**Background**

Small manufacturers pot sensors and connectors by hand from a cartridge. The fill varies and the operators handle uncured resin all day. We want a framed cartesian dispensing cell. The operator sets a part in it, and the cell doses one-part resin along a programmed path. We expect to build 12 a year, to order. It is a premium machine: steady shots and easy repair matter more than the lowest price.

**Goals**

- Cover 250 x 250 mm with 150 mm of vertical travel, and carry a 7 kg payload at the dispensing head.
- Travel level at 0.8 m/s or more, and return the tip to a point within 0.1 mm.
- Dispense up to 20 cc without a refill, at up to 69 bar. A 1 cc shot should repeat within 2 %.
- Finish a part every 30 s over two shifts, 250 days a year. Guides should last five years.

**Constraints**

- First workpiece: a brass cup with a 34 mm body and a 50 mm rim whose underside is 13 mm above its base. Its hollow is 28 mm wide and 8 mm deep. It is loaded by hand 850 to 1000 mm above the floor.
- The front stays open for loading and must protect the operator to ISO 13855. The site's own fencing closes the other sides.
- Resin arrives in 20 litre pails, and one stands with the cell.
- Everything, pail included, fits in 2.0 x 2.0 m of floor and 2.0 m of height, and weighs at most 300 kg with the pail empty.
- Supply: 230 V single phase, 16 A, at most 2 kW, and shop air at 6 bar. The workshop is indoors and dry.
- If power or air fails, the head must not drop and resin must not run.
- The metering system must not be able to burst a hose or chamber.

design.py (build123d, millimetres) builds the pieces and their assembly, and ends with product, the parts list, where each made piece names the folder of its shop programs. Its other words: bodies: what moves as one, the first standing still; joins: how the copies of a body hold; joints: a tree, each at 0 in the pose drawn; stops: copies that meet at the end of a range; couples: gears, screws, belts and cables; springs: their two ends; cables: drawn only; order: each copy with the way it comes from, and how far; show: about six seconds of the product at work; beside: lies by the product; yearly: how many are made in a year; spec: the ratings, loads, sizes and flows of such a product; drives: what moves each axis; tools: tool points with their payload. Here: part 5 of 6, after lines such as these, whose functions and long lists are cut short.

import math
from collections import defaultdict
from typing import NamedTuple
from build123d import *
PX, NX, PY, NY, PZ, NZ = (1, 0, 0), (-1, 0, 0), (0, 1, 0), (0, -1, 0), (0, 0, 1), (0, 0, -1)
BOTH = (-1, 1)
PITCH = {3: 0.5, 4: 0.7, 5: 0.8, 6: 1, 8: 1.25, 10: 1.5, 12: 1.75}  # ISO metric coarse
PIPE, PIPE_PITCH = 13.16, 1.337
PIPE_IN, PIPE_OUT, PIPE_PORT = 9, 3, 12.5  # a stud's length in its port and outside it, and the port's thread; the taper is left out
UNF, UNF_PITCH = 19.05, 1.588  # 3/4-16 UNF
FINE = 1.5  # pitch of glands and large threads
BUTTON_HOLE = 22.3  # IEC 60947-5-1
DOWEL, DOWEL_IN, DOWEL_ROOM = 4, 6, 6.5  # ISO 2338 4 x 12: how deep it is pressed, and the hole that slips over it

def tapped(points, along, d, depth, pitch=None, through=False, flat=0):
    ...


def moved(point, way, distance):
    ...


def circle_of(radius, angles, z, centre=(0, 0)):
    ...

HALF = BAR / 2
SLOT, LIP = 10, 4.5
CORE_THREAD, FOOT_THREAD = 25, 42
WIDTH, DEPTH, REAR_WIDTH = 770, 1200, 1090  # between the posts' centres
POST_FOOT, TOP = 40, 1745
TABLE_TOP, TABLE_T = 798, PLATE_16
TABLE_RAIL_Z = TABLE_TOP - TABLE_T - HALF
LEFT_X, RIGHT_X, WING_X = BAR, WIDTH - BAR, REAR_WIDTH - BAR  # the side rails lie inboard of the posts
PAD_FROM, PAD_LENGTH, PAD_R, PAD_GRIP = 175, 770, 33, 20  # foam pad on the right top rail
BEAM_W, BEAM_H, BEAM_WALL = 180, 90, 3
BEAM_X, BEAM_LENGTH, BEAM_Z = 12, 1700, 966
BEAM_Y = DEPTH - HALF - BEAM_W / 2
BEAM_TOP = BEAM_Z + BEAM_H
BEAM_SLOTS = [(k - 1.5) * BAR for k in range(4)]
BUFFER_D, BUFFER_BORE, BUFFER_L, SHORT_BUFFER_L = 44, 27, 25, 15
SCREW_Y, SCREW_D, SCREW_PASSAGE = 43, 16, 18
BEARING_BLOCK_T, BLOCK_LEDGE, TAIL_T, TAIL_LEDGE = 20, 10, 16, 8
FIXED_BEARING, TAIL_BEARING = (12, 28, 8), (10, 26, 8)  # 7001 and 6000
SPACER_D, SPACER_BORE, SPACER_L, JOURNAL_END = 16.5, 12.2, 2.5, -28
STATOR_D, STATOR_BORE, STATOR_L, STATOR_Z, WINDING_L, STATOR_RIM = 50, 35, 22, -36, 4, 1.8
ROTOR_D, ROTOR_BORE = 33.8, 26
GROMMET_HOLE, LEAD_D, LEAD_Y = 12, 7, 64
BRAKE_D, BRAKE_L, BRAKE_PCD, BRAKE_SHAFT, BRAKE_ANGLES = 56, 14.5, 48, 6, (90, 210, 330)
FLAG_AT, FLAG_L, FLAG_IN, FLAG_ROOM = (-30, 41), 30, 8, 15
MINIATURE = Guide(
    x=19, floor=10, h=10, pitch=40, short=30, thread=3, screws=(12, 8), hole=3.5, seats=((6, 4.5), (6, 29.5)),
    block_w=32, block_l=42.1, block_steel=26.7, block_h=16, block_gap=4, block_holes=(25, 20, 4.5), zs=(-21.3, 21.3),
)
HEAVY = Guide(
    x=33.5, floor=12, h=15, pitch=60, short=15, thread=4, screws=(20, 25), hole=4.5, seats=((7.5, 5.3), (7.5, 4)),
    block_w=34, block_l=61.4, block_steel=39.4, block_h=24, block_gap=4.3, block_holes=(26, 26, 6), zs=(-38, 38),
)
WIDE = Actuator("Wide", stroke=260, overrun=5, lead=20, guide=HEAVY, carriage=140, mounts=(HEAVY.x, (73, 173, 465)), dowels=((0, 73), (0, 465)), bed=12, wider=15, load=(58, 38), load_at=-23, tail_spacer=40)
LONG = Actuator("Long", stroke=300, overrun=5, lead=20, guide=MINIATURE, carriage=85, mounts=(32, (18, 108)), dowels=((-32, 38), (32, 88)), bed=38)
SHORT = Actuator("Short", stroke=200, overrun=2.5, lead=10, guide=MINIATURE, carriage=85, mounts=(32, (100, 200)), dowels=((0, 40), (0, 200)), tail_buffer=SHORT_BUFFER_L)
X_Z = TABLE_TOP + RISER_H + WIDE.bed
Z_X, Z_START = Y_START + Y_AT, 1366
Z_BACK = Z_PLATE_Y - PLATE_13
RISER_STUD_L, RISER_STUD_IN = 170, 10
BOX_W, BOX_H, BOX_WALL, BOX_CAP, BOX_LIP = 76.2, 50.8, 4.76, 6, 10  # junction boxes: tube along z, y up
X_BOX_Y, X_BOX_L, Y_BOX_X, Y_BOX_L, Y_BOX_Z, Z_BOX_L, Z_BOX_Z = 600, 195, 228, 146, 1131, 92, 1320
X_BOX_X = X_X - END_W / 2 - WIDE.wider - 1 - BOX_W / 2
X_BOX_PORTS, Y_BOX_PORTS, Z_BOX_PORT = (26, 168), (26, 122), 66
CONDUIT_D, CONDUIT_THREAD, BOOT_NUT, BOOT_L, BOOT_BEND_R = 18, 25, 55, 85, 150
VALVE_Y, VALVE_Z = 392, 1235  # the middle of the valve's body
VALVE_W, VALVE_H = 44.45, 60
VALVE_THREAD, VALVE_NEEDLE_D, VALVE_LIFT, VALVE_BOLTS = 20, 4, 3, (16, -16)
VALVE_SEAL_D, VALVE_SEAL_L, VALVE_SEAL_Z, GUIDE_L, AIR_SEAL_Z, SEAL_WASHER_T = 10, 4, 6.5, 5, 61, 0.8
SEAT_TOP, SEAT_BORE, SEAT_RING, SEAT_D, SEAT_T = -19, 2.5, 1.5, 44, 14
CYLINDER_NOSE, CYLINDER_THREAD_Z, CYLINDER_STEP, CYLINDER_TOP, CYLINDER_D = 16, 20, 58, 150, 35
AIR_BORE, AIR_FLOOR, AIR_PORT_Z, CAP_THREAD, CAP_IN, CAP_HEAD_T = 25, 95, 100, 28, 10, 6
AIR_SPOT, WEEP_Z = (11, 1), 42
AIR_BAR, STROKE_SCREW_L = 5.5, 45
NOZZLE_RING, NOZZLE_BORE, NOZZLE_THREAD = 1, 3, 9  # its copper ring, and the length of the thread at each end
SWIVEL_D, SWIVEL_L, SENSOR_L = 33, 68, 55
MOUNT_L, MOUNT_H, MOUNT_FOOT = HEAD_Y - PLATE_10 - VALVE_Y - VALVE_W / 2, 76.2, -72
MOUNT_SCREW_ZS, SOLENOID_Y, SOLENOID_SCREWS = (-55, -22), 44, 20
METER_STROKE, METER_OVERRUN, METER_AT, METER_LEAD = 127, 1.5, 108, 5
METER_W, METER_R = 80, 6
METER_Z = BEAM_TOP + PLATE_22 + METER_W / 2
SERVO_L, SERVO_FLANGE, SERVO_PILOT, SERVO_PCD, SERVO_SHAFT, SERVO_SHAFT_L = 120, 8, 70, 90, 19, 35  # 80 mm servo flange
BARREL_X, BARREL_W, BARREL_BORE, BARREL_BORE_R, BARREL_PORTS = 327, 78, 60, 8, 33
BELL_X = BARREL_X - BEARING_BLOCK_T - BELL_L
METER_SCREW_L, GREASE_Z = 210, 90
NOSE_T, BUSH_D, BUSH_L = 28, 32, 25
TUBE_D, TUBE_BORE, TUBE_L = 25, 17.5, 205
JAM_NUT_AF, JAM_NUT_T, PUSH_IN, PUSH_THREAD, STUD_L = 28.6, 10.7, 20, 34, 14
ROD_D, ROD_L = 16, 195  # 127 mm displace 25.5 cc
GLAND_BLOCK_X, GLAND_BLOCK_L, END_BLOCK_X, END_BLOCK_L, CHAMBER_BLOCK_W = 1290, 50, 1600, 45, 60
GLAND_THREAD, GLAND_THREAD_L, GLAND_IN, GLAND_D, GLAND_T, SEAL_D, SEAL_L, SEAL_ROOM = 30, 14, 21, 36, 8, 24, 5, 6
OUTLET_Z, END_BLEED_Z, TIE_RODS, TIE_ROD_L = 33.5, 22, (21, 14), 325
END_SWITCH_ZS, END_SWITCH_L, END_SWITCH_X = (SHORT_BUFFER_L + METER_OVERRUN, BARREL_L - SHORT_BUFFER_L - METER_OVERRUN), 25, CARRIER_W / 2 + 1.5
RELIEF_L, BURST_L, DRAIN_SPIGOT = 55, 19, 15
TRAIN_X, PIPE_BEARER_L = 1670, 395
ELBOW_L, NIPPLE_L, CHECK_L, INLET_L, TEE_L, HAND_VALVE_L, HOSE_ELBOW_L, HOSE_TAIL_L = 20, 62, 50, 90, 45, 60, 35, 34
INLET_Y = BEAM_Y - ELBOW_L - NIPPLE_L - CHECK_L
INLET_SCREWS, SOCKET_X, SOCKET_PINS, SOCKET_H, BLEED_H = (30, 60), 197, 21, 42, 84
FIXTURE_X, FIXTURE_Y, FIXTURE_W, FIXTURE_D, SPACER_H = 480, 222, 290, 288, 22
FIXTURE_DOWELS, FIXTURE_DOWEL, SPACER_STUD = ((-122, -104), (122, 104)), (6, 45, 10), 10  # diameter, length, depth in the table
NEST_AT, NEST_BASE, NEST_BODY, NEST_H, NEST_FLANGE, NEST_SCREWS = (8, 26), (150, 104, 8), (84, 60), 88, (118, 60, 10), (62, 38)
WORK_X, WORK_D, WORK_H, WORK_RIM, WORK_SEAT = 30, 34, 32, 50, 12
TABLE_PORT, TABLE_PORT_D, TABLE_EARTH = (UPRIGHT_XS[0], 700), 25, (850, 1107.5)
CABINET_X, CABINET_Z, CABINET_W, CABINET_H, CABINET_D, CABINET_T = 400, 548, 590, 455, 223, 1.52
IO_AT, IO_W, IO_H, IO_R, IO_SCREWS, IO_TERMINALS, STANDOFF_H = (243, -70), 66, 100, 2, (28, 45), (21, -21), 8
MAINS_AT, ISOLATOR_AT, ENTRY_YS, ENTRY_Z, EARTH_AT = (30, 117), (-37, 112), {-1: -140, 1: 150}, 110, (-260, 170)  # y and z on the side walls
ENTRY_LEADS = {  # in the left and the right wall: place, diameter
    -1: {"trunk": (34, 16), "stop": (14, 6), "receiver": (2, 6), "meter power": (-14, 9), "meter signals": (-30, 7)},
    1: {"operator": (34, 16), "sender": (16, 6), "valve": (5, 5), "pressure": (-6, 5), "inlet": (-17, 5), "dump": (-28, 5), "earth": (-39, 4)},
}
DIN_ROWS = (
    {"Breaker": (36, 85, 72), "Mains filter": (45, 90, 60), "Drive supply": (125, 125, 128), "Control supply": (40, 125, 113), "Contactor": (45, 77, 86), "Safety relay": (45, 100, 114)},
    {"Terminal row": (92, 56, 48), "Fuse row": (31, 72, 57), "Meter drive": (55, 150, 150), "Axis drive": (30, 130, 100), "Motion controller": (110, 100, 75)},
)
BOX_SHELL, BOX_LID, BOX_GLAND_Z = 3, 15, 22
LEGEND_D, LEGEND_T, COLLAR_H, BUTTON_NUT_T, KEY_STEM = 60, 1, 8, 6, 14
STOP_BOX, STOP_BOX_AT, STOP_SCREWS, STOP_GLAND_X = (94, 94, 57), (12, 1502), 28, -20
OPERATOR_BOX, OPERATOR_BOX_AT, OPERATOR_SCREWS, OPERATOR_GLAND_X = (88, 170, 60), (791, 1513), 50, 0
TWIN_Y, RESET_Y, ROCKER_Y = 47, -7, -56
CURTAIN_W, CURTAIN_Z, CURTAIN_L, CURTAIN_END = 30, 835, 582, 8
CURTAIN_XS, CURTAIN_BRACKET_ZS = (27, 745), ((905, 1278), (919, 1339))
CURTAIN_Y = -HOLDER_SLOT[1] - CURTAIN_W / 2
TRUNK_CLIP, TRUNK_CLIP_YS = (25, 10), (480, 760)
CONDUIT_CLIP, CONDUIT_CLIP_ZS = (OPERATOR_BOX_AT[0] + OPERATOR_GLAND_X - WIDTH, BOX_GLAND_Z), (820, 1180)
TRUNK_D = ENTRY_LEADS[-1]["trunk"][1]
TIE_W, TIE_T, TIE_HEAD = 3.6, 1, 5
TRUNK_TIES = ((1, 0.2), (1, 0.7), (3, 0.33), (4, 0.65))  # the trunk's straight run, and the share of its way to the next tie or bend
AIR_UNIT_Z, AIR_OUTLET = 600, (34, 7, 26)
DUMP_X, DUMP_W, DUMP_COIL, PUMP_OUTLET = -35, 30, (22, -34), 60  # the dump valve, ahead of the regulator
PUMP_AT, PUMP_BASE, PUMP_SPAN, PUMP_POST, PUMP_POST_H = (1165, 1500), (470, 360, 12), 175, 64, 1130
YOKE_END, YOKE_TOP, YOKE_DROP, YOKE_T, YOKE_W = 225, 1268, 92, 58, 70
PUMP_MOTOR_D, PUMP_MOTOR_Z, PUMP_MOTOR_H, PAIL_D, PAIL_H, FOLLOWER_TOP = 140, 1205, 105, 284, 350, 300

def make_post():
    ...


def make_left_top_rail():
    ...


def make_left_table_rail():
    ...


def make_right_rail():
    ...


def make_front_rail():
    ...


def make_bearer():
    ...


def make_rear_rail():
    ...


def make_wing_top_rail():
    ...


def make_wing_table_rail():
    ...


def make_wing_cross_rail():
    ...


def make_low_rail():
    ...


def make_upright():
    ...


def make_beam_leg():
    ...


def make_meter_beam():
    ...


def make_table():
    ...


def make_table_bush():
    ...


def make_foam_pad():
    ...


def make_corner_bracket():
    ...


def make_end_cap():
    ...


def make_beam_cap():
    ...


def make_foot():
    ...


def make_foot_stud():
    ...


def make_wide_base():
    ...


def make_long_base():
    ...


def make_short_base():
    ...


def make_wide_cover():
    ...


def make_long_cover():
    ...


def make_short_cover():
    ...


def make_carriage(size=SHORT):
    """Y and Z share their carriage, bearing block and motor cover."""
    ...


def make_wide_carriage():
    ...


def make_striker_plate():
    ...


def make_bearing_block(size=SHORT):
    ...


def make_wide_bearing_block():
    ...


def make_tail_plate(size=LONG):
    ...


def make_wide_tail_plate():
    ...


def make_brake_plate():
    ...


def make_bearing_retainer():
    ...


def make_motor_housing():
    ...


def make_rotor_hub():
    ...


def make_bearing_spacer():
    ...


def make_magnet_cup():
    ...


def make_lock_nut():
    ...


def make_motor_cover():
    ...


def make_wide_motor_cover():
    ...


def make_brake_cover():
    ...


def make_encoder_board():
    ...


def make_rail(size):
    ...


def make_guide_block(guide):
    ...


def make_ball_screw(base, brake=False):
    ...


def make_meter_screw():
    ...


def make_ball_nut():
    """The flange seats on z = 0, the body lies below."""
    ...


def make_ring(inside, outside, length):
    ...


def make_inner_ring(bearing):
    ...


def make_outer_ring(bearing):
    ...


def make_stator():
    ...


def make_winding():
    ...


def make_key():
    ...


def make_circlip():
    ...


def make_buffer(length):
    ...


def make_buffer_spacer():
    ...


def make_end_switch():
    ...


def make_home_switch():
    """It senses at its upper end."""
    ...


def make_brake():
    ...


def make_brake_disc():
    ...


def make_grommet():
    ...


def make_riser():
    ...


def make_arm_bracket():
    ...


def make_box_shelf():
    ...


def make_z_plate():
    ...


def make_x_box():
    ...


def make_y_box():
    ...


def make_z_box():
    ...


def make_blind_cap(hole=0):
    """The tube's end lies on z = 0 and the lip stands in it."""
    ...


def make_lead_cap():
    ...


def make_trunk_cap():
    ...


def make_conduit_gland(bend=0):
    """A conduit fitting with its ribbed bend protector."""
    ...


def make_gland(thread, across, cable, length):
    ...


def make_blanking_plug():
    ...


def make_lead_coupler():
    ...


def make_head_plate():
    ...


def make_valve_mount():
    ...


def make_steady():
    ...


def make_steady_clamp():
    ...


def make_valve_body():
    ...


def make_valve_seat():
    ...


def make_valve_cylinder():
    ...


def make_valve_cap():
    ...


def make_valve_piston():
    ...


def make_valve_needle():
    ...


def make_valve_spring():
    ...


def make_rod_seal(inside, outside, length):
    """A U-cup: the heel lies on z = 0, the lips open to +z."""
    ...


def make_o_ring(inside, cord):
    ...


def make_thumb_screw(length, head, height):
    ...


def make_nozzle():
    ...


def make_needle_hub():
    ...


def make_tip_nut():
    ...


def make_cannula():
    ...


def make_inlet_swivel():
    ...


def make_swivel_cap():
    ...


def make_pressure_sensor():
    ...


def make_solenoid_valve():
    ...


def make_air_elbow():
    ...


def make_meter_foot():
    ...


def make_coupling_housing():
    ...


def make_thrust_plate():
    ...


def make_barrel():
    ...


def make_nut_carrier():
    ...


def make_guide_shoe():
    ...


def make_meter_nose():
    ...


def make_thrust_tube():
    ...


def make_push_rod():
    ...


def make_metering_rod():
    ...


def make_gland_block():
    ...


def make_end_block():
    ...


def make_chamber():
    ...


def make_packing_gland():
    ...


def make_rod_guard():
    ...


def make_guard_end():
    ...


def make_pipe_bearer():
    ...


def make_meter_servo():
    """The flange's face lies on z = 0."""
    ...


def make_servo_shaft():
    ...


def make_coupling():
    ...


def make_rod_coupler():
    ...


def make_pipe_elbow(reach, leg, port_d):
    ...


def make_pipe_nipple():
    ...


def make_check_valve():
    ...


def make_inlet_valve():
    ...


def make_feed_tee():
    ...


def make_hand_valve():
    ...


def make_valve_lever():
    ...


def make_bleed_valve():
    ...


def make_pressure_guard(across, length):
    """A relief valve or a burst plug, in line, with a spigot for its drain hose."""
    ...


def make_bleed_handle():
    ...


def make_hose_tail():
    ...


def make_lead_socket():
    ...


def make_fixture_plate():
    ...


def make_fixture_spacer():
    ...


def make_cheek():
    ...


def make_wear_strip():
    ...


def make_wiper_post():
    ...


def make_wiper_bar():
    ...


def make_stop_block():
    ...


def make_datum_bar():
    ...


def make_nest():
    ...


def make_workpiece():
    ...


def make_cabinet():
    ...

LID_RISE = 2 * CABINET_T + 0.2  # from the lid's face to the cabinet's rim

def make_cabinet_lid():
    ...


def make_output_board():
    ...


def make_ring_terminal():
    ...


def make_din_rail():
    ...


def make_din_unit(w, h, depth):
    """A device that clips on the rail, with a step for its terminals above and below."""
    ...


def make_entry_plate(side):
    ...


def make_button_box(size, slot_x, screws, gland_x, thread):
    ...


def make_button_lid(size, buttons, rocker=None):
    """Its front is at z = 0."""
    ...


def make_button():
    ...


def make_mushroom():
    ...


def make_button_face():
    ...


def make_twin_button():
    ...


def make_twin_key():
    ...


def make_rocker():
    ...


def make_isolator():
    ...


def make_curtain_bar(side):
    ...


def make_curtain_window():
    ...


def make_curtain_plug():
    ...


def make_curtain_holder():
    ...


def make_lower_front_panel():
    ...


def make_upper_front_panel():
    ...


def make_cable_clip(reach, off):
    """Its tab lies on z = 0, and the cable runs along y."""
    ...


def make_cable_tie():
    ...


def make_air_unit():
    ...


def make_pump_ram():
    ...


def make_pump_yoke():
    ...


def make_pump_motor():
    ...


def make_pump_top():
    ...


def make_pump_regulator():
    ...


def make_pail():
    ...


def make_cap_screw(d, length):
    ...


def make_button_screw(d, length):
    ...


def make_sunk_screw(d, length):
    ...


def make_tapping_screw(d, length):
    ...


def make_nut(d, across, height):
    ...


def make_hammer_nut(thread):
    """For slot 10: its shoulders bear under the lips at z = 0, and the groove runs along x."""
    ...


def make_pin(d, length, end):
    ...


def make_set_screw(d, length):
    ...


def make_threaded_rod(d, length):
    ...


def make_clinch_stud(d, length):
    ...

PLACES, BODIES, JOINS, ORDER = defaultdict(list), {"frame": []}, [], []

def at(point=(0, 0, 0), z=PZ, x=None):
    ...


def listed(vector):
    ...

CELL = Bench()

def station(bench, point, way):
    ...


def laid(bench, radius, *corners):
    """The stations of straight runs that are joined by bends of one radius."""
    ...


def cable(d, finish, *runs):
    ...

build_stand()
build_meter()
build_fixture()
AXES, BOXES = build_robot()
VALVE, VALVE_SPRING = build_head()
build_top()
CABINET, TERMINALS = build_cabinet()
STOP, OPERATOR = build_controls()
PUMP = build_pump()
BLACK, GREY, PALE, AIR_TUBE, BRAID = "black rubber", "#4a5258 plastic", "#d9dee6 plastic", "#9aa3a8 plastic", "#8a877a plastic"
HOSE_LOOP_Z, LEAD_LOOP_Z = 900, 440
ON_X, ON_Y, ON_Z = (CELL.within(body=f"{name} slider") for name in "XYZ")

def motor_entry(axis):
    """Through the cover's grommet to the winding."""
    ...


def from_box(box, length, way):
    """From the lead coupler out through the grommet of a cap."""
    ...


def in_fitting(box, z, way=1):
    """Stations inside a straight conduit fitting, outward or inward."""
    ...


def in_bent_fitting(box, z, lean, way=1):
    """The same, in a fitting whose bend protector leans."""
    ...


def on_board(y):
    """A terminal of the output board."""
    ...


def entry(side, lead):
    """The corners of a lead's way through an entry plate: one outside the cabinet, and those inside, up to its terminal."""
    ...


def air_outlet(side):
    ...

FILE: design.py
def wire_robot():
    (x_axis, y_axis, z_axis), (x_box, y_box, z_box) = AXES, BOXES
    cable(LEAD_D, BLACK, from_box(x_box, X_BOX_L, 1), [station(CELL, (198, 940, 990), PX)], motor_entry(x_axis))
    # Y's lead keeps close to the arm bracket, so it passes the X box's conduit fitting at the rear of the stroke.
    cable(LEAD_D, BLACK, from_box(y_box, Y_BOX_L, -1), [station(ON_X, (174, 725, 1105), (0, -1, -0.6)), station(ON_X, (166, 655, 1075), (-0.2, -1, 0))], motor_entry(y_axis))
    cable(LEAD_D, BLACK, from_box(z_box, Z_BOX_L, -1), [station(ON_Y, (572, 630, 1370), PZ), station(ON_Y, (630, 565, 1515), (0.5, -1, 0))], motor_entry(z_axis))
    brake_z = Z_START - SHORT.length - TAIL_T - 8
    cable(4, BLACK, from_box(z_box, Z_BOX_L, 1), laid(ON_Y, 13, (714, 636.1, Z_BOX_Z), (732, 636.1, Z_BOX_Z), (732, 585, 1260), (712, 585, 1090), (712, 585, brake_z), (688, 606, brake_z), (Z_X, 606, brake_z), (Z_X, Z_BACK - SCREW_Y + BRAKE_D / 2, brake_z)))

    # The X box's bend protector leans along the axis, which keeps the conduit out of the arm bracket's way.
    loop = [station(ON_X, (103, 762, 1308), PZ), station(ON_X, (178, 766, 1362), (1, 0, -0.55))]
    cable(CONDUIT_D, BLACK, in_bent_fitting(x_box, X_BOX_PORTS[1], NZ), loop, in_bent_fitting(y_box, Y_BOX_PORTS[0], NZ, -1))
    cable(CONDUIT_D, BLACK, in_fitting(y_box, Y_BOX_PORTS[1]), [station(ON_X, (330, 754, 1514), (0.03, -0.08, 1)), station(ON_Y, (585, 650, 1610), (1, -0.2, -1))], in_fitting(z_box, Z_BOX_PORT, -1))

    outside, inside = entry(-1, "trunk")
    x, z = X_BOX_X, X_Z + BOX_H / 2
    rail_x, rail_z = LEFT_X - HALF - TRUNK_CLIP[1], TABLE_RAIL_Z - TRUNK_CLIP[0]
    corners = [(x, X_BOX_Y + 4, z), (x, 440, z), (10, 260, 880), (rail_x, 375, rail_z), (rail_x, 865, rail_z), (36, 925, 470), (20, outside[1], outside[2])]
    for run, share in TRUNK_TIES[::-1]:
        start, end = (Vector(corners[k]) for k in (run, run + 1))
        way, tie = (end - start).normalized(), start + (end - start) * share
        corners[run + 1 : run + 1] = [tie + way * s * TIE_W / 2 for s in BOTH]
        CELL.step([CELL.lay("Cable tie", at(tie, way, way.cross(Vector(NX)).cross(way)))], in_place="tied")
    cable(TRUNK_D, GREY, laid(CELL, 52, *corners, *inside))


def wire_meter():
    out_x, out_z = BELL_X - SERVO_L + 34, METER_Z + METER_W / 2 + 8
    socket_y, top = BEAM_Y + BEAM_SLOTS[0], BEAM_TOP + SOCKET_H
    for lead, s in (("meter signals", -1), ("meter power", 1)):
        d, x = ENTRY_LEADS[-1][lead][1], SOCKET_X + s * SOCKET_PINS
        cable(d, BLACK, [station(CELL, (out_x, BEAM_Y + s * 9, out_z), PX), station(CELL, (x + 4, BEAM_Y - 32 + s * 6, out_z + 6), (0.2, -1, -0.1)), station(CELL, (x, socket_y, top), NZ)])
        outside, inside = entry(-1, lead)
        rear, z = DEPTH + HALF + 12, BEAM_TOP + 11
        front, under = BEAM_Y - BEAM_W / 2 - 13, BEAM_Z - 11
        # The signals drop over the beam's front and pass under it, away from the power lead
        over_beam = [(x, socket_y + 11, z), (x, rear - 40, z), (160, rear, 1000)] if s > 0 else [(x, socket_y - 11, z), (x, front, z), (150, front, under), (150, rear, under)]
        cable(d, GREY, laid(CELL, 3.3 * d, *over_beam, (155 + s * 5, rear, 700 + s * 6), (42 + s * 6, rear, 680), (42 + s * 6, DEPTH - 10, 600), (36 + s * 6, DEPTH - 20, 445), (30, outside[1], outside[2]), *inside))
    for z, k in zip(END_SWITCH_ZS, (0, 1)):
        y, low = BEAM_Y + END_SWITCH_X + END_SWITCH_L, BEAM_TOP + 8 + 5 * k
        cable(3, GREY, laid(CELL, 10, (BARREL_X + z, y, METER_Z), (BARREL_X + z, y + 50 + 4 * k, METER_Z), (BARREL_X + z - 20, y + 50 + 4 * k, low + 25), (SOCKET_X, y + 50 + 4 * k, low + 25), (SOCKET_X, y, low), (SOCKET_X, socket_y + 40, low), (SOCKET_X - SOCKET_PINS + 11 + 22 * k, socket_y, low)))


def supply_head():
    """The resin hose, the air tube and two leads climb the uprights and hang over the foam pad."""
    # They slide over the pad and draw up to 300 mm from their loops as the head goes to the far corner; here they lie fixed on it
    pad, port_x, port_y = TOP + PAD_R + 4, *TABLE_PORT
    outlet = (GLAND_BLOCK_X + OUTLET_Z, BEAM_Y - CHAMBER_BLOCK_W / 2 - HOSE_TAIL_L, METER_Z)
    inlet = [station(VALVE, (-VALVE_W / 2 - SWIVEL_L + 24, 0, 30), NZ)]
    cable(10, BRAID, laid(CELL, 60, outlet, (outlet[0], 920, METER_Z), (1110, 790, HOSE_LOOP_Z), (1000, 690, HOSE_LOOP_Z), (995, 605, 1260), (945, 600, 1560), (810, 440, pad + 5), (RIGHT_X, 430, pad + 5)), inlet)

    ports = [(Z_X - 22, VALVE_Y + VALVE_W / 2 + SOLENOID_Y + s * 8, VALVE_Z + MOUNT_FOOT + MOUNT_H + 12) for s in BOTH]
    elbow = (Z_X - CYLINDER_D / 2 + AIR_SPOT[1] - 14, VALVE_Y + 16, VALVE_Z + AIR_PORT_Z)
    cable(6, AIR_TUBE, laid(ON_Z, 19, elbow, (elbow[0], ports[0][1], elbow[2]), (ports[0][0] - 32, ports[0][1], elbow[2] - 40), (ports[0][0] - 32, *ports[0][1:]), ports[0]))
    air = air_outlet(-1)
    cable(6, AIR_TUBE, laid(CELL, 25, air, (1000, *air[1:]), (port_x + 15, 850, LEAD_LOOP_Z - 30), (port_x, port_y + 6, LEAD_LOOP_Z - 30), (port_x, port_y + 6, 860), (916, 655, 1000), (916, 625, 1540), (810, 425, pad + 3), (RIGHT_X, 418, pad + 3)),
          laid(ON_Z, 19, (ports[1][0] - 42, ports[1][1], ports[1][2] + 90), (ports[1][0] - 42, *ports[1][1:]), ports[1]))
    coil = (Z_X, VALVE_Y + VALVE_W / 2 + SOLENOID_Y, VALVE_Z + MOUNT_FOOT + MOUNT_H + 56)
    sensor = (Z_X + VALVE_W / 2 + SENSOR_L, VALVE_Y, VALVE_Z)
    ends = {"valve": [station(ON_Z, coil, NZ)], "pressure": laid(ON_Z, 16, (sensor[0] + 20, VALVE_Y, VALVE_Z + 40), (sensor[0] + 20, VALVE_Y, VALVE_Z), sensor)}
    for s, (lead, end) in zip(BOTH, ends.items()):
        outside, inside = entry(1, lead)
        x, y = port_x + s * 4, 457 + s * 5
        cable(5, BLACK, laid(CELL, 25, *inside[::-1], (x - 130, *outside[1:]), (x, 820, LEAD_LOOP_Z), (x, port_y - 4, LEAD_LOOP_Z), (x, port_y - 4, 860), (917, 660 + s * 3, 960), (917, 645 + s * 3, 1520), (810, y, pad + 2), (RIGHT_X, y - 8, pad + 2)), end)


def supply_meter():
    """The inlet valve's lead and air run behind the beam; the feed hose comes from the pump, and two drains go back to its pail."""
    y, z, rear = INLET_Y - 40, METER_Z + 12, BEAM_Y + BEAM_W / 2 + 5
    outside, inside = entry(1, "inlet")
    cable(5, BLACK, laid(CELL, 20, *inside[::-1], (1122, *outside[1:]), (1122, rear, 760), (1122, rear, 1000), (1690, rear, 1000), (1690, rear, 1064), (1690, 1000, 1064), (TRAIN_X + 35, 975, z), (TRAIN_X + 35, INLET_Y - 25, z)))
    air = air_outlet(1)
    cable(6, AIR_TUBE, laid(CELL, 20, air, (1025, *air[1:]), (1025, air[1], 685), (1140, air[1], 685), (1135, rear, 760), (1135, rear, 990), (1700, rear, 990), (1700, rear, 1064), (1700, 1010, 1064), (TRAIN_X + 44, 985, z + 8), (TRAIN_X + 44, INLET_Y - 25, z + 8)))
    tail = (TRAIN_X, INLET_Y - INLET_L - TEE_L - HAND_VALVE_L - HOSE_ELBOW_L, METER_Z - ELBOW_L - HOSE_TAIL_L)
    cable(14, BRAID, laid(CELL, 45, tail, (*tail[:2], 1015), (1230, 725, 1012), (1175, 900, 940), (PUMP_AT[0], 1300, 900), (PUMP_AT[0], PUMP_AT[1] - 24, 900)))
    for x, length, aside in ((GLAND_BLOCK_X + OUTLET_Z, BURST_L, 40), (END_BLOCK_X + END_BLEED_Z, RELIEF_L, 70)):
        spigot, pail = BEAM_Y + CHAMBER_BLOCK_W / 2 + length + DRAIN_SPIGOT, (PUMP_AT[0] + aside, PUMP_AT[1] - 85)
        cable(12, BLACK, laid(CELL, 45, (x, spigot, METER_Z), (x, rear + 60, METER_Z), (x, rear + 60, 1000), (*pail, 860), (*pail, FOLLOWER_TOP)))


def supply_pump():
    """The dump valve's lead, and the air that it lets through to the pump."""
    x, y = REAR_WIDTH - DUMP_X, DEPTH + HALF
    outside, inside = entry(1, "dump")
    coil = (x + DUMP_COIL[0] / 2, y + AIR_OUTLET[2], AIR_UNIT_Z + DUMP_COIL[1])
    cable(5, BLACK, laid(CELL, 20, *inside[::-1], (x + 45, *outside[1:]), (x + 45, *coil[1:]), coil))
    post, behind = PUMP_AT[0] - PUMP_SPAN, PUMP_AT[1] + 65
    cable(10, AIR_TUBE, laid(CELL, 35, (x, y + PUMP_OUTLET, AIR_UNIT_Z), (x, y + 130, AIR_UNIT_Z), (post + 60, behind, AIR_UNIT_Z), (post + 10, behind, YOKE_TOP + 30), (post + 10, PUMP_AT[1] + 24, YOKE_TOP + 30)))


def wire_guards():
    under = TABLE_RAIL_Z - HALF - 6
    gland = STOP.point(STOP_GLAND_X, -STOP_BOX[1] / 2, BOX_GLAND_Z)
    outside, inside = entry(-1, "stop")
    contact = STOP.point(-6, 0, BOX_GLAND_Z)
    cable(6, GREY, [station(CELL, (contact[0], contact[1], contact[2] - 2), (-1, 0, -1.2))],
          laid(CELL, 20, (gland[0], gland[1], gland[2] + 12), (*gland[:2], 665), (44, gland[1], 665), (44, 60, 665), (44, 130, under), (44, 900, under), (52, 935, 440), (40, outside[1], outside[2]), *inside))
    plug = CURTAIN_Z - CURTAIN_END - 60
    outside, inside = entry(-1, "receiver")
    cable(6, BLACK, laid(CELL, 20, (CURTAIN_XS[0], CURTAIN_Y, plug), (CURTAIN_XS[0], CURTAIN_Y, 690), (34, 60, 680), (34, 130, under), (34, 910, under), (52, 947, 440), (40, outside[1], outside[2]), *inside))
    outside, inside = entry(1, "sender")
    cable(6, BLACK, laid(CELL, 20, (CURTAIN_XS[1], CURTAIN_Y, plug), (CURTAIN_XS[1], CURTAIN_Y, 742), (690, CURTAIN_Y, 731), (690, 100, 731), (790, 300, 715), (790, outside[1], outside[2]), *inside))
    gland = OPERATOR.point(OPERATOR_GLAND_X, -OPERATOR_BOX[1] / 2, BOX_GLAND_Z)
    outside, inside = entry(1, "operator")
    cable(16, PALE, laid(CELL, 52, (gland[0], gland[1], gland[2] + 14), (*gland[:2], 724), (660, gland[1], 724), (660, 150, 724), (768, 400, 698), (768, outside[1], outside[2]), *inside))

def wire_cabinet():
    """Each link: from a device's terminal to another's, as (device, row, terminal), and its sheath."""
    mains, bus, low, safe, earth = "#6b4226 plastic", "#c0281e plastic", "#1f3f8f plastic", "#e8c020 plastic", "#7fae2a plastic"
    drives = ("Meter drive-1", "Axis drive-1", "Axis drive-2", "Axis drive-3")
    links = [
        (("Breaker-1", 0, 0), ("Mains filter-1", 0, 3), mains), (("Mains filter-1", 1, 0), ("Control supply-1", 1, 0), mains), (("Mains filter-1", 1, 3), ("Contactor-1", 1, 0), mains),
        (("Contactor-1", 0, 0), ("Contactor-2", 0, 0), mains), (("Contactor-2", 1, 0), ("Drive supply-1", 1, 5), mains), (("Contactor-2", 1, 2), ("Meter drive-1", 1, 0), mains),
        *((("Drive supply-1", 0, 3 * k), (f"Axis drive-{k + 1}", 1, 0), bus) for k in range(3)),
        # 24 V through the fuses: sensors and coils, safety relay, controller, and the logic of each drive in turn
        (("Control supply-1", 0, 0), ("Fuse row-1", 1, 0), low), (("Fuse row-1", 1, 1), ("Terminal row-1", 1, 0), low), (("Fuse row-1", 1, 2), ("Safety relay-1", 0, 0), low),
        (("Fuse row-1", 1, 3), ("Motion controller-1", 1, 0), low), *(((a, 0, 1), (b, 0, 1), low) for a, b in zip(("Fuse row-1", *drives), drives)),
        (("Safety relay-1", 1, 0), ("Contactor-1", 1, 4), low), (("Safety relay-1", 1, 1), ("Contactor-2", 1, 4), low), (("Safety relay-1", 0, 2), ("Terminal row-1", 1, 2), low),
        # the quick stop and both channels of the safe torque off, to each drive
        *((("Safety relay-1", 0, 3 + k // 2), (drive, 1, 2), safe) for k, drive in enumerate(drives)),
        # phases, and the encoders' shielded pairs
        *(((f"Axis drive-{k + 1}", 0, 0), ("Terminal row-1", 0, 11 - k), BLACK) for k in range(3)), (("Meter drive-1", 0, 3), ("Terminal row-1", 0, 5), BLACK),
        *(((f"Axis drive-{k + 1}", 0, 3), ("Terminal row-1", 0, 8 - k), GREY) for k in range(3)),
        *(((drive, 1, 3), ("Motion controller-1", 1, 12 - 2 * k), GREY) for k, drive in enumerate(drives)),
        (("Motion controller-1", 0, 0), ("Terminal row-1", 0, 3), GREY),
    ]

    def link(a, b, finish, k):
        z = 168 + 5 * (k % 9)
        cable(4, finish, laid(CABINET, 13, moved(a, NZ, 4), (*a[:2], z), (*b[:2], z), moved(b, NZ, 4)))

    for k, (a, b, finish) in enumerate(links):
        link(*(TERMINALS[device][row][n] for device, row, n in (a, b)), finish, k)
    wall = -CABINET_W / 2
    (inlet_y, inlet_z), (switch_y, switch_z) = MAINS_AT, ISOLATOR_AT
    cable(4, mains, laid(CABINET, 13, (wall + 9, inlet_y, inlet_z), (wall + 35, inlet_y, inlet_z), (wall + 35, switch_y + 6, switch_z)))
    breaker = TERMINALS["Breaker-1"][1][0]
    cable(4, mains, laid(CABINET, 13, (wall + 44, switch_y, switch_z), (breaker[0], switch_y, switch_z), (*breaker[:2], switch_z), moved(breaker, NZ, 4)))
    bonds = TERMINALS["Terminal row-1"][1][4:10:2]
    cable(3, earth, laid(CABINET, 10, (wall + 9, inlet_y + 2, inlet_z), (wall + 50, inlet_y + 2, inlet_z), (*bonds[0][:2], 85), moved(bonds[0], NZ, 4)))
    for bond, z, turn_z in zip(bonds[1:], (CABINET_T + 2.5, CABINET_D + LID_RISE - CABINET_T - 2.5), (70, 150)):  # from the studs of the cabinet and of its lid
        cable(3, earth, laid(CABINET, 10, (EARTH_AT[0], EARTH_AT[1] - 18, z), (EARTH_AT[0], 60, z), (EARTH_AT[0], 10, turn_z), (*bond[:2], turn_z), moved(bond, NZ, 4)))
    outside, inside = entry(1, "earth")
    (x, y), z = TABLE_EARTH, TABLE_TOP - TABLE_T - 2.5
    cable(4, earth, laid(CELL, 13, (x - 18, y, z), (x - 50, y, z), (x - 60, *outside[1:]), *inside))
    for (device, n), y in ((("Motion controller-1", 13), IO_TERMINALS[0]), (("Safety relay-1", 1), IO_TERMINALS[0] + 10), (("Terminal row-1", 1), IO_TERMINALS[1] + 10)):
        link(TERMINALS[device][0][n], moved(on_board(y), PZ, 2), low, n)


wire_robot()
wire_meter()
supply_head()
supply_meter()
supply_pump()
wire_guards()
wire_cabinet()


def copies(piece, part):
    return [place * part for place in PLACES[piece]]


if __name__ == "__main__":
    assembly = Compound(children=[
        *copies("Post", make_post()),  # Post
        *copies("Left top rail", make_left_top_rail()),  # Left top rail
        *copies("Left table rail", make_left_table_rail()),  # Left table rail
        *copies("Right rail", make_right_rail()),  # Right rail
        *copies("Front rail", make_front_rail()),  # Front rail
        *copies("Bearer", make_bearer()),  # Bearer
        *copies("Rear rail", make_rear_rail()),  # Rear rail
        *copies("Wing top rail", make_wing_top_rail()),  # Wing top rail
        *copies("Wing table rail", make_wing_table_rail()),  # Wing table rail
        *copies("Wing cross rail", make_wing_cross_rail()),  # Wing cross rail
        *copies("Low rail", make_low_rail()),  # Low rail
        *copies("Upright", make_upright()),  # Upright
        *copies("Beam leg", make_beam_leg()),  # Beam leg
        *copies("Meter beam", make_meter_beam()),  # Meter beam
        *copies("Table", make_table()),  # Table
        *copies("Foam pad", make_foam_pad()),  # Foam pad
        *copies("Corner bracket", make_corner_bracket()),  # Corner bracket
        *copies("Table bush", make_table_bush()),  # Table bush
        *copies("End cap", make_end_cap()),  # End cap
        *copies("Beam cap", make_beam_cap()),  # Beam cap
        *copies("Foot", make_foot()),  # Foot
        *copies("Foot stud", make_foot_stud()),  # Foot stud
        *copies("Foot nut", make_nut(12, 18, 10.8)),  # Foot nut
        *copies("Hammer nut M6", make_hammer_nut(6)),  # Hammer nut M6
        *copies("Hammer nut M8", make_hammer_nut(8)),  # Hammer nut M8
        *copies("Wide base", make_wide_base()),  # Wide base
        *copies("Long base", make_long_base()),  # Long base
        *copies("Short base", make_short_base()),  # Short base
        *copies("Wide cover", make_wide_cover()),  # Wide cover
        *copies("Long cover", make_long_cover()),  # Long cover
        *copies("Short cover", make_short_cover()),  # Short cover
        *copies("Wide carriage", make_wide_carriage()),  # Wide carriage
        *copies("Carriage", make_carriage()),  # Carriage
        *copies("Striker plate", make_striker_plate()),  # Striker plate
        *copies("Wide bearing block", make_wide_bearing_block()),  # Wide bearing block
        *copies("Bearing block", make_bearing_block()),  # Bearing block
        *copies("Wide tail plate", make_wide_tail_plate()),  # Wide tail plate
        *copies("Tail plate", make_tail_plate()),  # Tail plate
        *copies("Brake plate", make_brake_plate()),  # Brake plate
        *copies("Bearing retainer", make_bearing_retainer()),  # Bearing retainer
        *copies("Motor housing", make_motor_housing()),  # Motor housing
        *copies("Rotor hub", make_rotor_hub()),  # Rotor hub
        *copies("Magnet cup", make_magnet_cup()),  # Magnet cup
        *copies("Bearing spacer", make_bearing_spacer()),  # Bearing spacer
        *copies("Buffer spacer", make_buffer_spacer()),  # Buffer spacer
        *copies("Wide motor cover", make_wide_motor_cover()),  # Wide motor cover
        *copies("Motor cover", make_motor_cover()),  # Motor cover
        *copies("Brake cover", make_brake_cover()),  # Brake cover
        *copies("Encoder board", make_encoder_board()),  # Encoder board
        *copies("Wide rail", make_rail(WIDE)),  # Wide rail
        *copies("Wide rail block", make_guide_block(HEAVY)),  # Wide rail block
        *copies("Wide ball screw", make_ball_screw(WIDE.length)),  # Wide ball screw
        *copies("Wide ball nut", make_ball_nut()),  # Wide ball nut
        *copies("Long rail", make_rail(LONG)),  # Long rail
        *copies("Long rail block", make_guide_block(MINIATURE)),  # Long rail block
        *copies("Long ball screw", make_ball_screw(LONG.length)),  # Long ball screw
        *copies("Long ball nut", make_ball_nut()),  # Long ball nut
        *copies("Short rail", make_rail(SHORT)),  # Short rail
        *copies("Short rail block", make_guide_block(MINIATURE)),  # Short rail block
        *copies("Short ball screw", make_ball_screw(SHORT.length, True)),  # Short ball screw
        *copies("Short ball nut", make_ball_nut()),  # Short ball nut
        *copies("Bearing 7001 outer ring", make_outer_ring(FIXED_BEARING)),  # Bearing 7001 outer ring
        *copies("Bearing 7001 inner ring", make_inner_ring(FIXED_BEARING)),  # Bearing 7001 inner ring
        *copies("Bearing 6000 outer ring", make_outer_ring(TAIL_BEARING)),  # Bearing 6000 outer ring
        *copies("Bearing 6000 inner ring", make_inner_ring(TAIL_BEARING)),  # Bearing 6000 inner ring
        *copies("Lock nut", make_lock_nut()),  # Lock nut
        *copies("Stator", make_stator()),  # Stator
        *copies("Winding", make_winding()),  # Winding
        *copies("Rotor", make_ring(ROTOR_BORE, ROTOR_D, STATOR_L)),  # Rotor
        *copies("Key", make_key()),  # Key
        *copies("Circlip", make_circlip()),  # Circlip
        *copies("Encoder magnet", make_pin(6, 3, 0.2)),  # Encoder magnet
        *copies("Dowel", make_pin(DOWEL, 2 * DOWEL_IN, 0.5)),  # Dowel
        *copies("Home flag", make_pin(4, FLAG_L, 0.5)),  # Home flag
        *copies("Buffer", make_buffer(BUFFER_L)),  # Buffer
        *copies("Short buffer", make_buffer(SHORT_BUFFER_L)),  # Short buffer
        *copies("Home switch", make_home_switch()),  # Home switch
        *copies("Brake", make_brake()),  # Brake
        *copies("Brake disc", make_brake_disc()),  # Brake disc
        *copies("Grommet", make_grommet()),  # Grommet
        *copies("Riser", make_riser()),  # Riser
        *copies("Riser stud", make_threaded_rod(6, RISER_STUD_L)),  # Riser stud
        *copies("Washer M6", make_ring(6.4, 12, 1.6)),  # Washer M6
        *copies("Arm bracket", make_arm_bracket()),  # Arm bracket
        *copies("Box shelf", make_box_shelf()),  # Box shelf
        *copies("Box spacer", make_ring(4.3, 10, WIDE.bed)),  # Box spacer
        *copies("Z plate", make_z_plate()),  # Z plate
        *copies("Head plate", make_head_plate()),  # Head plate
        *copies("Valve mount", make_valve_mount()),  # Valve mount
        *copies("Steady", make_steady()),  # Steady
        *copies("Steady clamp", make_steady_clamp()),  # Steady clamp
        *copies("X box", make_x_box()),  # X box
        *copies("Y box", make_y_box()),  # Y box
        *copies("Z box", make_z_box()),  # Z box
        *copies("Blind cap", make_blind_cap()),  # Blind cap
        *copies("Lead cap", make_lead_cap()),  # Lead cap
        *copies("Trunk cap", make_trunk_cap()),  # Trunk cap
        *copies("Conduit fitting", make_conduit_gland()),  # Conduit fitting
        *copies("Bent conduit fitting", make_conduit_gland(bend=True)),  # Bent conduit fitting
        *copies("Trunk gland", make_gland(25, 33, 16, 38)),  # Trunk gland
        *copies("Gland nut M25", make_nut(25, 30, 5)),  # Gland nut M25
        *copies("Blanking plug", make_blanking_plug()),  # Blanking plug
        *copies("Lead coupler", make_lead_coupler()),  # Lead coupler
        *copies("Valve body", make_valve_body()),  # Valve body
        *copies("Valve seat", make_valve_seat()),  # Valve seat
        *copies("Valve cylinder", make_valve_cylinder()),  # Valve cylinder
        *copies("Valve cap", make_valve_cap()),  # Valve cap
        *copies("Valve piston", make_valve_piston()),  # Valve piston
        *copies("Valve needle", make_valve_needle()),  # Valve needle
        *copies("Valve spring", make_valve_spring()),  # Valve spring
        *copies("Needle seal", make_rod_seal(VALVE_NEEDLE_D, VALVE_SEAL_D, VALVE_SEAL_L)),  # Needle seal
        *copies("Needle guide", make_ring(VALVE_NEEDLE_D + 0.04, VALVE_SEAL_D - 0.02, GUIDE_L)),  # Needle guide
        *copies("Seal retainer", make_ring(5, VALVE_SEAL_D + 0.04, 0.3)),  # Seal retainer
        *copies("Seal washer", make_ring(4.3, 9, SEAL_WASHER_T)),  # Seal washer
        *copies("Set screw", make_set_screw(5, 6)),  # Set screw
        *copies("Seat ring", make_ring(20.2, 26, SEAT_RING)),  # Seat ring
        *copies("Piston ring", make_o_ring(21.5, 2)),  # Piston ring
        *copies("Stroke screw", make_thumb_screw(STROKE_SCREW_L, 20, 8)),  # Stroke screw
        *copies("Stroke nut", make_nut(6, 10, 3.2)),  # Stroke nut
        *copies("Air elbow", make_air_elbow()),  # Air elbow
        *copies("Inlet swivel", make_inlet_swivel()),  # Inlet swivel
        *copies("Swivel cap", make_swivel_cap()),  # Swivel cap
        *copies("Pressure sensor", make_pressure_sensor()),  # Pressure sensor
        *copies("Nozzle", make_nozzle()),  # Nozzle
        *copies("Nozzle ring", make_ring(10.2, 13.5, NOZZLE_RING)),  # Nozzle ring
        *copies("Tip nut", make_tip_nut()),  # Tip nut
        *copies("Needle hub", make_needle_hub()),  # Needle hub
        *copies("Cannula", make_cannula()),  # Cannula
        *copies("Solenoid valve", make_solenoid_valve()),  # Solenoid valve
        *copies("Barrel", make_barrel()),  # Barrel
        *copies("Coupling housing", make_coupling_housing()),  # Coupling housing
        *copies("Thrust plate", make_thrust_plate()),  # Thrust plate
        *copies("Meter nose", make_meter_nose()),  # Meter nose
        *copies("Nut carrier", make_nut_carrier()),  # Nut carrier
        *copies("Guide shoe", make_guide_shoe()),  # Guide shoe
        *copies("Thrust tube", make_thrust_tube()),  # Thrust tube
        *copies("Push rod", make_push_rod()),  # Push rod
        *copies("Metering rod", make_metering_rod()),  # Metering rod
        *copies("Gland block", make_gland_block()),  # Gland block
        *copies("End block", make_end_block()),  # End block
        *copies("Chamber", make_chamber()),  # Chamber
        *copies("Packing gland", make_packing_gland()),  # Packing gland
        *copies("Meter foot", make_meter_foot()),  # Meter foot
        *copies("Slot pin", make_pin(SLOT, 16, 1)),  # Slot pin
        *copies("Pipe bearer", make_pipe_bearer()),  # Pipe bearer
        *copies("Rod guard", make_rod_guard()),  # Rod guard
        *copies("Guard end", make_guard_end()),  # Guard end
        *copies("Meter ball screw", make_meter_screw()),  # Meter ball screw
        *copies("Meter ball nut", make_ball_nut()),  # Meter ball nut
        *copies("Meter servo", make_meter_servo()),  # Meter servo
        *copies("Servo shaft", make_servo_shaft()),  # Servo shaft
        *copies("Coupling", make_coupling()),  # Coupling
        *copies("End switch", make_end_switch()),  # End switch
        *copies("Switch nut", make_nut(5, 8, 2.5)),  # Switch nut
        *copies("Grease plug", make_set_screw(6, 8)),  # Grease plug
        *copies("Nose bush", make_ring(TUBE_D + 0.06, BUSH_D + 0.04, BUSH_L)),  # Nose bush
        *copies("Jam nut", make_nut(UNF, JAM_NUT_AF, JAM_NUT_T)),  # Jam nut
        *copies("Rod coupler", make_rod_coupler()),  # Rod coupler
        *copies("Packing", make_rod_seal(ROD_D, SEAL_D, SEAL_L)),  # Packing
        *copies("Chamber ring", make_o_ring(22.5, 1.5)),  # Chamber ring
        *copies("Tie rod", make_threaded_rod(6, TIE_ROD_L)),  # Tie rod
        *copies("Nut M6", make_nut(6, 10, 5.2)),  # Nut M6
        *copies("Bleed valve", make_bleed_valve()),  # Bleed valve
        *copies("Bleed handle", make_bleed_handle()),  # Bleed handle
        *copies("Burst plug", make_pressure_guard(19, BURST_L)),  # Burst plug
        *copies("Relief valve", make_pressure_guard(22, RELIEF_L)),  # Relief valve
        *copies("Hose tail", make_hose_tail()),  # Hose tail
        *copies("Inlet elbow", make_pipe_elbow(TRAIN_X - END_BLOCK_X - END_BLOCK_L, ELBOW_L, PIPE)),  # Inlet elbow
        *copies("Hose elbow", make_pipe_elbow(HOSE_ELBOW_L, ELBOW_L, PIPE)),  # Hose elbow
        *copies("Pipe nipple", make_pipe_nipple()),  # Pipe nipple
        *copies("Check valve", make_check_valve()),  # Check valve
        *copies("Inlet valve", make_inlet_valve()),  # Inlet valve
        *copies("Feed tee", make_feed_tee()),  # Feed tee
        *copies("Hand valve", make_hand_valve()),  # Hand valve
        *copies("Valve lever", make_valve_lever()),  # Valve lever
        *copies("Lead socket", make_lead_socket()),  # Lead socket
        *copies("Fixture plate", make_fixture_plate()),  # Fixture plate
        *copies("Cheek", make_cheek()),  # Cheek
        *copies("Wiper post", make_wiper_post()),  # Wiper post
        *copies("Wiper bar", make_wiper_bar()),  # Wiper bar
        *copies("Stop block", make_stop_block()),  # Stop block
        *copies("Datum bar", make_datum_bar()),  # Datum bar
        *copies("Wear strip", make_wear_strip()),  # Wear strip
        *copies("Nest", make_nest()),  # Nest
        *copies("Workpiece", make_workpiece()),  # Workpiece
        *copies("Fixture knob", make_thumb_screw(12, 25, 20)),  # Fixture knob
        *copies("Fixture spacer", make_fixture_spacer()),  # Fixture spacer
        *copies("Fixture dowel", make_pin(*FIXTURE_DOWEL[:2], 0.6)),  # Fixture dowel
        *copies("Cabinet", make_cabinet()),  # Cabinet
        *copies("Cabinet lid", make_cabinet_lid()),  # Cabinet lid
        *copies("Output board", make_output_board()),  # Output board
        *copies("Curtain holder", make_curtain_holder()),  # Curtain holder
        *copies("Lower front panel", make_lower_front_panel()),  # Lower front panel
        *copies("Upper front panel", make_upper_front_panel()),  # Upper front panel
        *copies("Standoff", make_ring(3, 4.2, STANDOFF_H)),  # Standoff
        *copies("Earth stud", make_clinch_stud(4, 10)),  # Earth stud
        *copies("Earth nut", make_nut(4, 7, 3.2)),  # Earth nut
        *copies("Toothed washer", make_ring(4.3, 8, 0.5)),  # Toothed washer
        *copies("Earth terminal", make_ring_terminal()),  # Earth terminal
        *copies("Mains inlet", make_gland(20, 26, 6, 55)),  # Mains inlet
        *copies("Gland nut M20", make_nut(20, 26, 5)),  # Gland nut M20
        *copies("Isolator", make_isolator()),  # Isolator
        *copies("Mounting nut", make_nut(22, 27, BUTTON_NUT_T)),  # Mounting nut
        *copies("Left entry plate", make_entry_plate(-1)),  # Left entry plate
        *copies("Right entry plate", make_entry_plate(1)),  # Right entry plate
        *copies("Mounting rail", make_din_rail()),  # Mounting rail
        *copies("Breaker", make_din_unit(*DIN_ROWS[0]["Breaker"])),  # Breaker
        *copies("Mains filter", make_din_unit(*DIN_ROWS[0]["Mains filter"])),  # Mains filter
        *copies("Drive supply", make_din_unit(*DIN_ROWS[0]["Drive supply"])),  # Drive supply
        *copies("Control supply", make_din_unit(*DIN_ROWS[0]["Control supply"])),  # Control supply
        *copies("Contactor", make_din_unit(*DIN_ROWS[0]["Contactor"])),  # Contactor
        *copies("Safety relay", make_din_unit(*DIN_ROWS[0]["Safety relay"])),  # Safety relay
        *copies("Terminal row", make_din_unit(*DIN_ROWS[1]["Terminal row"])),  # Terminal row
        *copies("Fuse row", make_din_unit(*DIN_ROWS[1]["Fuse row"])),  # Fuse row
        *copies("Meter drive", make_din_unit(*DIN_ROWS[1]["Meter drive"])),  # Meter drive
        *copies("Axis drive", make_din_unit(*DIN_ROWS[1]["Axis drive"])),  # Axis drive
        *copies("Motion controller", make_din_unit(*DIN_ROWS[1]["Motion controller"])),  # Motion controller
        *copies("Stop box", make_button_box(STOP_BOX, -STOP_BOX_AT[0], STOP_SCREWS, STOP_GLAND_X, 16)),  # Stop box
        *copies("Stop box lid", make_button_lid(STOP_BOX, [0])),  # Stop box lid
        *copies("Stop gland", make_gland(16, 19, 6, 24)),  # Stop gland
        *copies("Stop legend", make_ring(BUTTON_HOLE, LEGEND_D, LEGEND_T)),  # Stop legend
        *copies("Stop button", make_button()),  # Stop button
        *copies("Mushroom", make_mushroom()),  # Mushroom
        *copies("Operator box", make_button_box(OPERATOR_BOX, WIDTH - OPERATOR_BOX_AT[0], OPERATOR_SCREWS, OPERATOR_GLAND_X, 25)),  # Operator box
        *copies("Operator box lid", make_button_lid(OPERATOR_BOX, [TWIN_Y, RESET_Y], ROCKER_Y)),  # Operator box lid
        *copies("Operator gland", make_gland(25, 29, 16, 30)),  # Operator gland
        *copies("Twin button", make_twin_button()),  # Twin button
        *copies("Start key", make_twin_key()),  # Start key
        *copies("Halt key", make_twin_key()),  # Halt key
        *copies("Reset button", make_button()),  # Reset button
        *copies("Reset key", make_button_face()),  # Reset key
        *copies("Rocker switch", make_rocker()),  # Rocker switch
        *copies("Receiver bar", make_curtain_bar(0)),  # Receiver bar
        *copies("Receiver window", make_curtain_window()),  # Receiver window
        *copies("Receiver plug", make_curtain_plug()),  # Receiver plug
        *copies("Sender bar", make_curtain_bar(1)),  # Sender bar
        *copies("Sender window", make_curtain_window()),  # Sender window
        *copies("Sender plug", make_curtain_plug()),  # Sender plug
        *copies("Trunk clip", make_cable_clip(*TRUNK_CLIP)),  # Trunk clip
        *copies("Conduit clip", make_cable_clip(*CONDUIT_CLIP)),  # Conduit clip
        *copies("Cable tie", make_cable_tie()),  # Cable tie
        *copies("Air unit", make_air_unit()),  # Air unit
        *copies("Pump ram", make_pump_ram()),  # Pump ram
        *copies("Pump yoke", make_pump_yoke()),  # Pump yoke
        *copies("Pump motor", make_pump_motor()),  # Pump motor
        *copies("Pump top", make_pump_top()),  # Pump top
        *copies("Pump regulator", make_pump_regulator()),  # Pump regulator
        *copies("Pail", make_pail()),  # Pail
        *copies("Button thread lock screw M3x5", make_button_screw(3, 5)),  # Button thread lock screw M3x5
        *copies("Button screw M3x8", make_button_screw(3, 8)),  # Button screw M3x8
        *copies("Button screw M3x16", make_button_screw(3, 16)),  # Button screw M3x16
        *copies("Button screw M4x8", make_button_screw(4, 8)),  # Button screw M4x8
        *copies("Button screw M6x12", make_button_screw(6, 12)),  # Button screw M6x12
        *copies("Button screw M6x16", make_button_screw(6, 16)),  # Button screw M6x16
        *copies("Button screw M8x16", make_button_screw(8, 16)),  # Button screw M8x16
        *copies("Cap screw M3x8", make_cap_screw(3, 8)),  # Cap screw M3x8
        *copies("Cap screw M3x12", make_cap_screw(3, 12)),  # Cap screw M3x12
        *copies("Cap screw M3x20", make_cap_screw(3, 20)),  # Cap screw M3x20
        *copies("Cap screw M3x30", make_cap_screw(3, 30)),  # Cap screw M3x30
        *copies("Cap screw M3x60", make_cap_screw(3, 60)),  # Cap screw M3x60
        *copies("Cap screw M4x10", make_cap_screw(4, 10)),  # Cap screw M4x10
        *copies("Cap screw M4x16", make_cap_screw(4, 16)),  # Cap screw M4x16
        *copies("Cap screw M4x20", make_cap_screw(4, 20)),  # Cap screw M4x20
        *copies("Cap screw M4x25", make_cap_screw(4, 25)),  # Cap screw M4x25
        *copies("Cap screw M4x30", make_cap_screw(4, 30)),  # Cap screw M4x30
        *copies("Cap screw M4x90", make_cap_screw(4, 90)),  # Cap screw M4x90
        *copies("Cap screw M5x16", make_cap_screw(5, 16)),  # Cap screw M5x16
        *copies("Cap screw M5x20", make_cap_screw(5, 20)),  # Cap screw M5x20
        *copies("Cap screw M5x25", make_cap_screw(5, 25)),  # Cap screw M5x25
        *copies("Cap screw M5x30", make_cap_screw(5, 30)),  # Cap screw M5x30
        *copies("Cap screw M5x55", make_cap_screw(5, 55)),  # Cap screw M5x55
        *copies("Cap screw M6x16", make_cap_screw(6, 16)),  # Cap screw M6x16
        *copies("Cap screw M6x20", make_cap_screw(6, 20)),  # Cap screw M6x20
        *copies("Cap screw M6x25", make_cap_screw(6, 25)),  # Cap screw M6x25
        *copies("Cap screw M8x25", make_cap_screw(8, 25)),  # Cap screw M8x25
        *copies("Cap screw M8x30", make_cap_screw(8, 30)),  # Cap screw M8x30
        *copies("Cap screw M12x50", make_cap_screw(12, 50)),  # Cap screw M12x50
        *copies("Cap screw M12x65", make_cap_screw(12, 65)),  # Cap screw M12x65
        *copies("Sunk screw M4x16", make_sunk_screw(4, 16)),  # Sunk screw M4x16
        *copies("Sunk screw M5x20", make_sunk_screw(5, 20)),  # Sunk screw M5x20
        *copies("Sunk screw M5x25", make_sunk_screw(5, 25)),  # Sunk screw M5x25
        *copies("Sunk screw M6x20", make_sunk_screw(6, 20)),  # Sunk screw M6x20
        *copies("Sunk screw M6x25", make_sunk_screw(6, 25)),  # Sunk screw M6x25
        *copies("Sunk screw M6x30", make_sunk_screw(6, 30)),  # Sunk screw M6x30
        *copies("Tapping screw 2.9x13", make_tapping_screw(2.9, 13)),  # Tapping screw 2.9x13
        *copies("Tapping screw 3.5x16", make_tapping_screw(3.5, 16)),  # Tapping screw 3.5x16
        *copies("Tapping screw 4.2x9.5", make_tapping_screw(4.2, 9.5)),  # Tapping screw 4.2x9.5
    ])


# ================================================================ product
def made(folder, material, finish, **more):
    return {"folder": folder, "material": material, "finish": finish, **more}


def bought(sold_as, material, finish, grams, **more):
    return {"bought": sold_as, "material": material, "finish": finish, "grams": grams, **more}


def male(d, pitch, start, end):
    return {"male": True, "d": d, "pitch": pitch, "from": [0, 0, start], "to": [0, 0, end]}


def female(d, pitch, start, end):
    return male(d, pitch, start, end) | {"male": False}


def taps(*groups):
    return [{"male": False, "d": h.d, "pitch": h.pitch, "from": listed(p), "to": listed(moved(p, h.along, h.depth))} for h in groups if h.pitch for p in h.points]


def pipe_port(z, way):
    return female(PIPE, PIPE_PITCH, z, z + way * PIPE_PORT)


def elbow_port(reach):
    return taps(tapped([(ELBOW_L, 0, reach)], NX, PIPE, PIPE_PORT, PIPE_PITCH))[0]


def over(point):
    """The settings of Y and X that bring the needle over a point."""
    return {"Y": round(point[0] - Z_X, 1), "X": round(VALVE_Y - point[1], 1)}


def box_thread(size, x, d):
    return taps(tapped([(x, -size[1] / 2, BOX_GLAND_Z)], PY, d, BOX_SHELL, FINE))


PROFILE, PLATE, STAINLESS = "aluminium 6063-T6", "aluminium 6061-T6", "stainless steel 303"
ANODISED, BRIGHT, BLACK_ANODISED, ZINC = "anodised aluminium", "aluminium", "black anodised", "zinc steel"
BLACK_STEEL = "blackened steel"
BEIGE, BLACK_PLASTIC, PALE_PLASTIC, PALE_PAINT, YELLOW, RED = "#e4ddcc plastic", "black plastic", "#e2e5e8 plastic", "#e2e3e2 paint", "#ffe600 plastic", "#f0402a plastic"
LOCK_THREAD, PIPE_MALE, NECK = male(12, 1, JOURNAL_END, -19), male(PIPE, PIPE_PITCH, PIPE_OUT, -PIPE_IN), male(22, 1, 0, -14)
FOOT = "levelling foot M12 x 50, base 50, 450 kg"
WIDE_RAIL = f"profile rail 15 with two low carriages, {WIDE.rail} long, 11.4 kN each"
LONG_RAIL, SHORT_RAIL = (f"profile rail miniature 15 with two carriages, {size.rail} long, 4.61 kN each" for size in (LONG, SHORT))
WIDE_SCREW, LONG_SCREW, SHORT_SCREW, METER_SCREW = (
    f"ball screw and nut 16 x {lead}, nut 28 x 46, thread {length} long, ends machined" for lead, length in [*((size.lead, size.length) for size in (WIDE, LONG, SHORT)), (METER_LEAD, METER_SCREW_L)]
)
ANGULAR_BEARING = "angular contact ball bearing 7001, 12 x 28 x 8, sealed, matched for a preloaded pair"
AXIS_MOTOR = "frameless torque motor 50 x 22, bore 26, 0.64 N m, 48 V 5.5 A"
BRAKE = "spring-applied brake 0.6 N m, 24 V 7 W, bore 6, 56 x 14.5, flange"
SERVO = "AC servo motor 230 V 750 W, 2.4 N m, 80 flange, with encoder"
SWIVEL, TIP = "hose swivel elbow R1/4, 200 bar", "dispensing needle 16 gauge x 38, Luer hub"
BLEED, HAND_VALVE = "needle bleed valve R1/4, 400 bar", "ball valve R1/4 to Rp1/4, 100 bar"
STOP_BUTTON = "emergency stop push button with slim contact block, 22 mm hole, 40 mm head, 2 NC, 24 V"
TWIN, RESET = "twin push button 22 mm, start and halt, 24 V", "push button 22 mm, 1 NO, 24 V"
RECEIVER, SENDER = (f"safety light curtain {end}, 570 field, 14 mm resolution, 8 ms, 24 V, with M12 plug" for end in ("receiver", "sender"))
FEED_PUMP = "air-driven pail pump 10:1 on a two-post ram, with its 20 litre pail"
# The job: the meter refills, then lays a ring of 1.2 cc in six steps, with the tip 2 mm over the floor of the cup, which holds 4.9 cc.
BEAD_R, BEAD_DROP, BEAD_STEP = 9, 20, 1
BEAD = circle_of(BEAD_R, range(0, 361, 60), 0, (FIXTURE_X + NEST_AT[0] + WORK_X, FIXTURE_Y + NEST_AT[1]))
SCREW_STANDARDS = {"Cap": "ISO4762", "Button": "ISO7380", "Sunk": "ISO10642", "Tapping": "TAPPING"}

product = {
    "name": "Framed cartesian dispensing cell",
    "yearly": 12,
    "pieces": {
        "Post": made("post", PROFILE, ANODISED, threads=[female(12, PITCH[12], 0, FOOT_THREAD)]),
        "Left top rail": made("left_top_rail", PROFILE, ANODISED),
        "Left table rail": made("left_table_rail", PROFILE, ANODISED),
        "Right rail": made("right_rail", PROFILE, ANODISED),
        "Front rail": made("front_rail", PROFILE, ANODISED),
        "Bearer": made("bearer", PROFILE, ANODISED),
        "Rear rail": made("rear_rail", PROFILE, ANODISED),
        "Wing top rail": made("wing_top_rail", PROFILE, ANODISED),
        "Wing table rail": made("wing_table_rail", PROFILE, ANODISED),
        "Wing cross rail": made("wing_cross_rail", PROFILE, ANODISED),
        "Low rail": made("low_rail", PROFILE, ANODISED),
        "Upright": made("upright", PROFILE, ANODISED),
        "Beam leg": made("beam_leg", PROFILE, ANODISED),
        "Meter beam": made("meter_beam", PROFILE, ANODISED),
        "Table": made("table", PLATE, BRIGHT),
        "Foam pad": made("foam_pad", "foam", "black foam"),
        "Corner bracket": bought("ribbed corner bracket 35 x 35 x 30 for profile 45", "aluminium", "black paint", 30),
        "Table bush": bought("push-in cable bush for a 25 mm hole, bore 21, 16 long", "pa6", BLACK_PLASTIC, 3),
        "End cap": bought("end cap 45 x 45 for profile 45", "pa6", BLACK_PLASTIC, 7),
        "Beam cap": bought("end cap 90 x 180 for profile 45", "pa6", BLACK_PLASTIC, 58),
        "Foot": bought(FOOT, "pa6", BLACK_PLASTIC, 12.3),
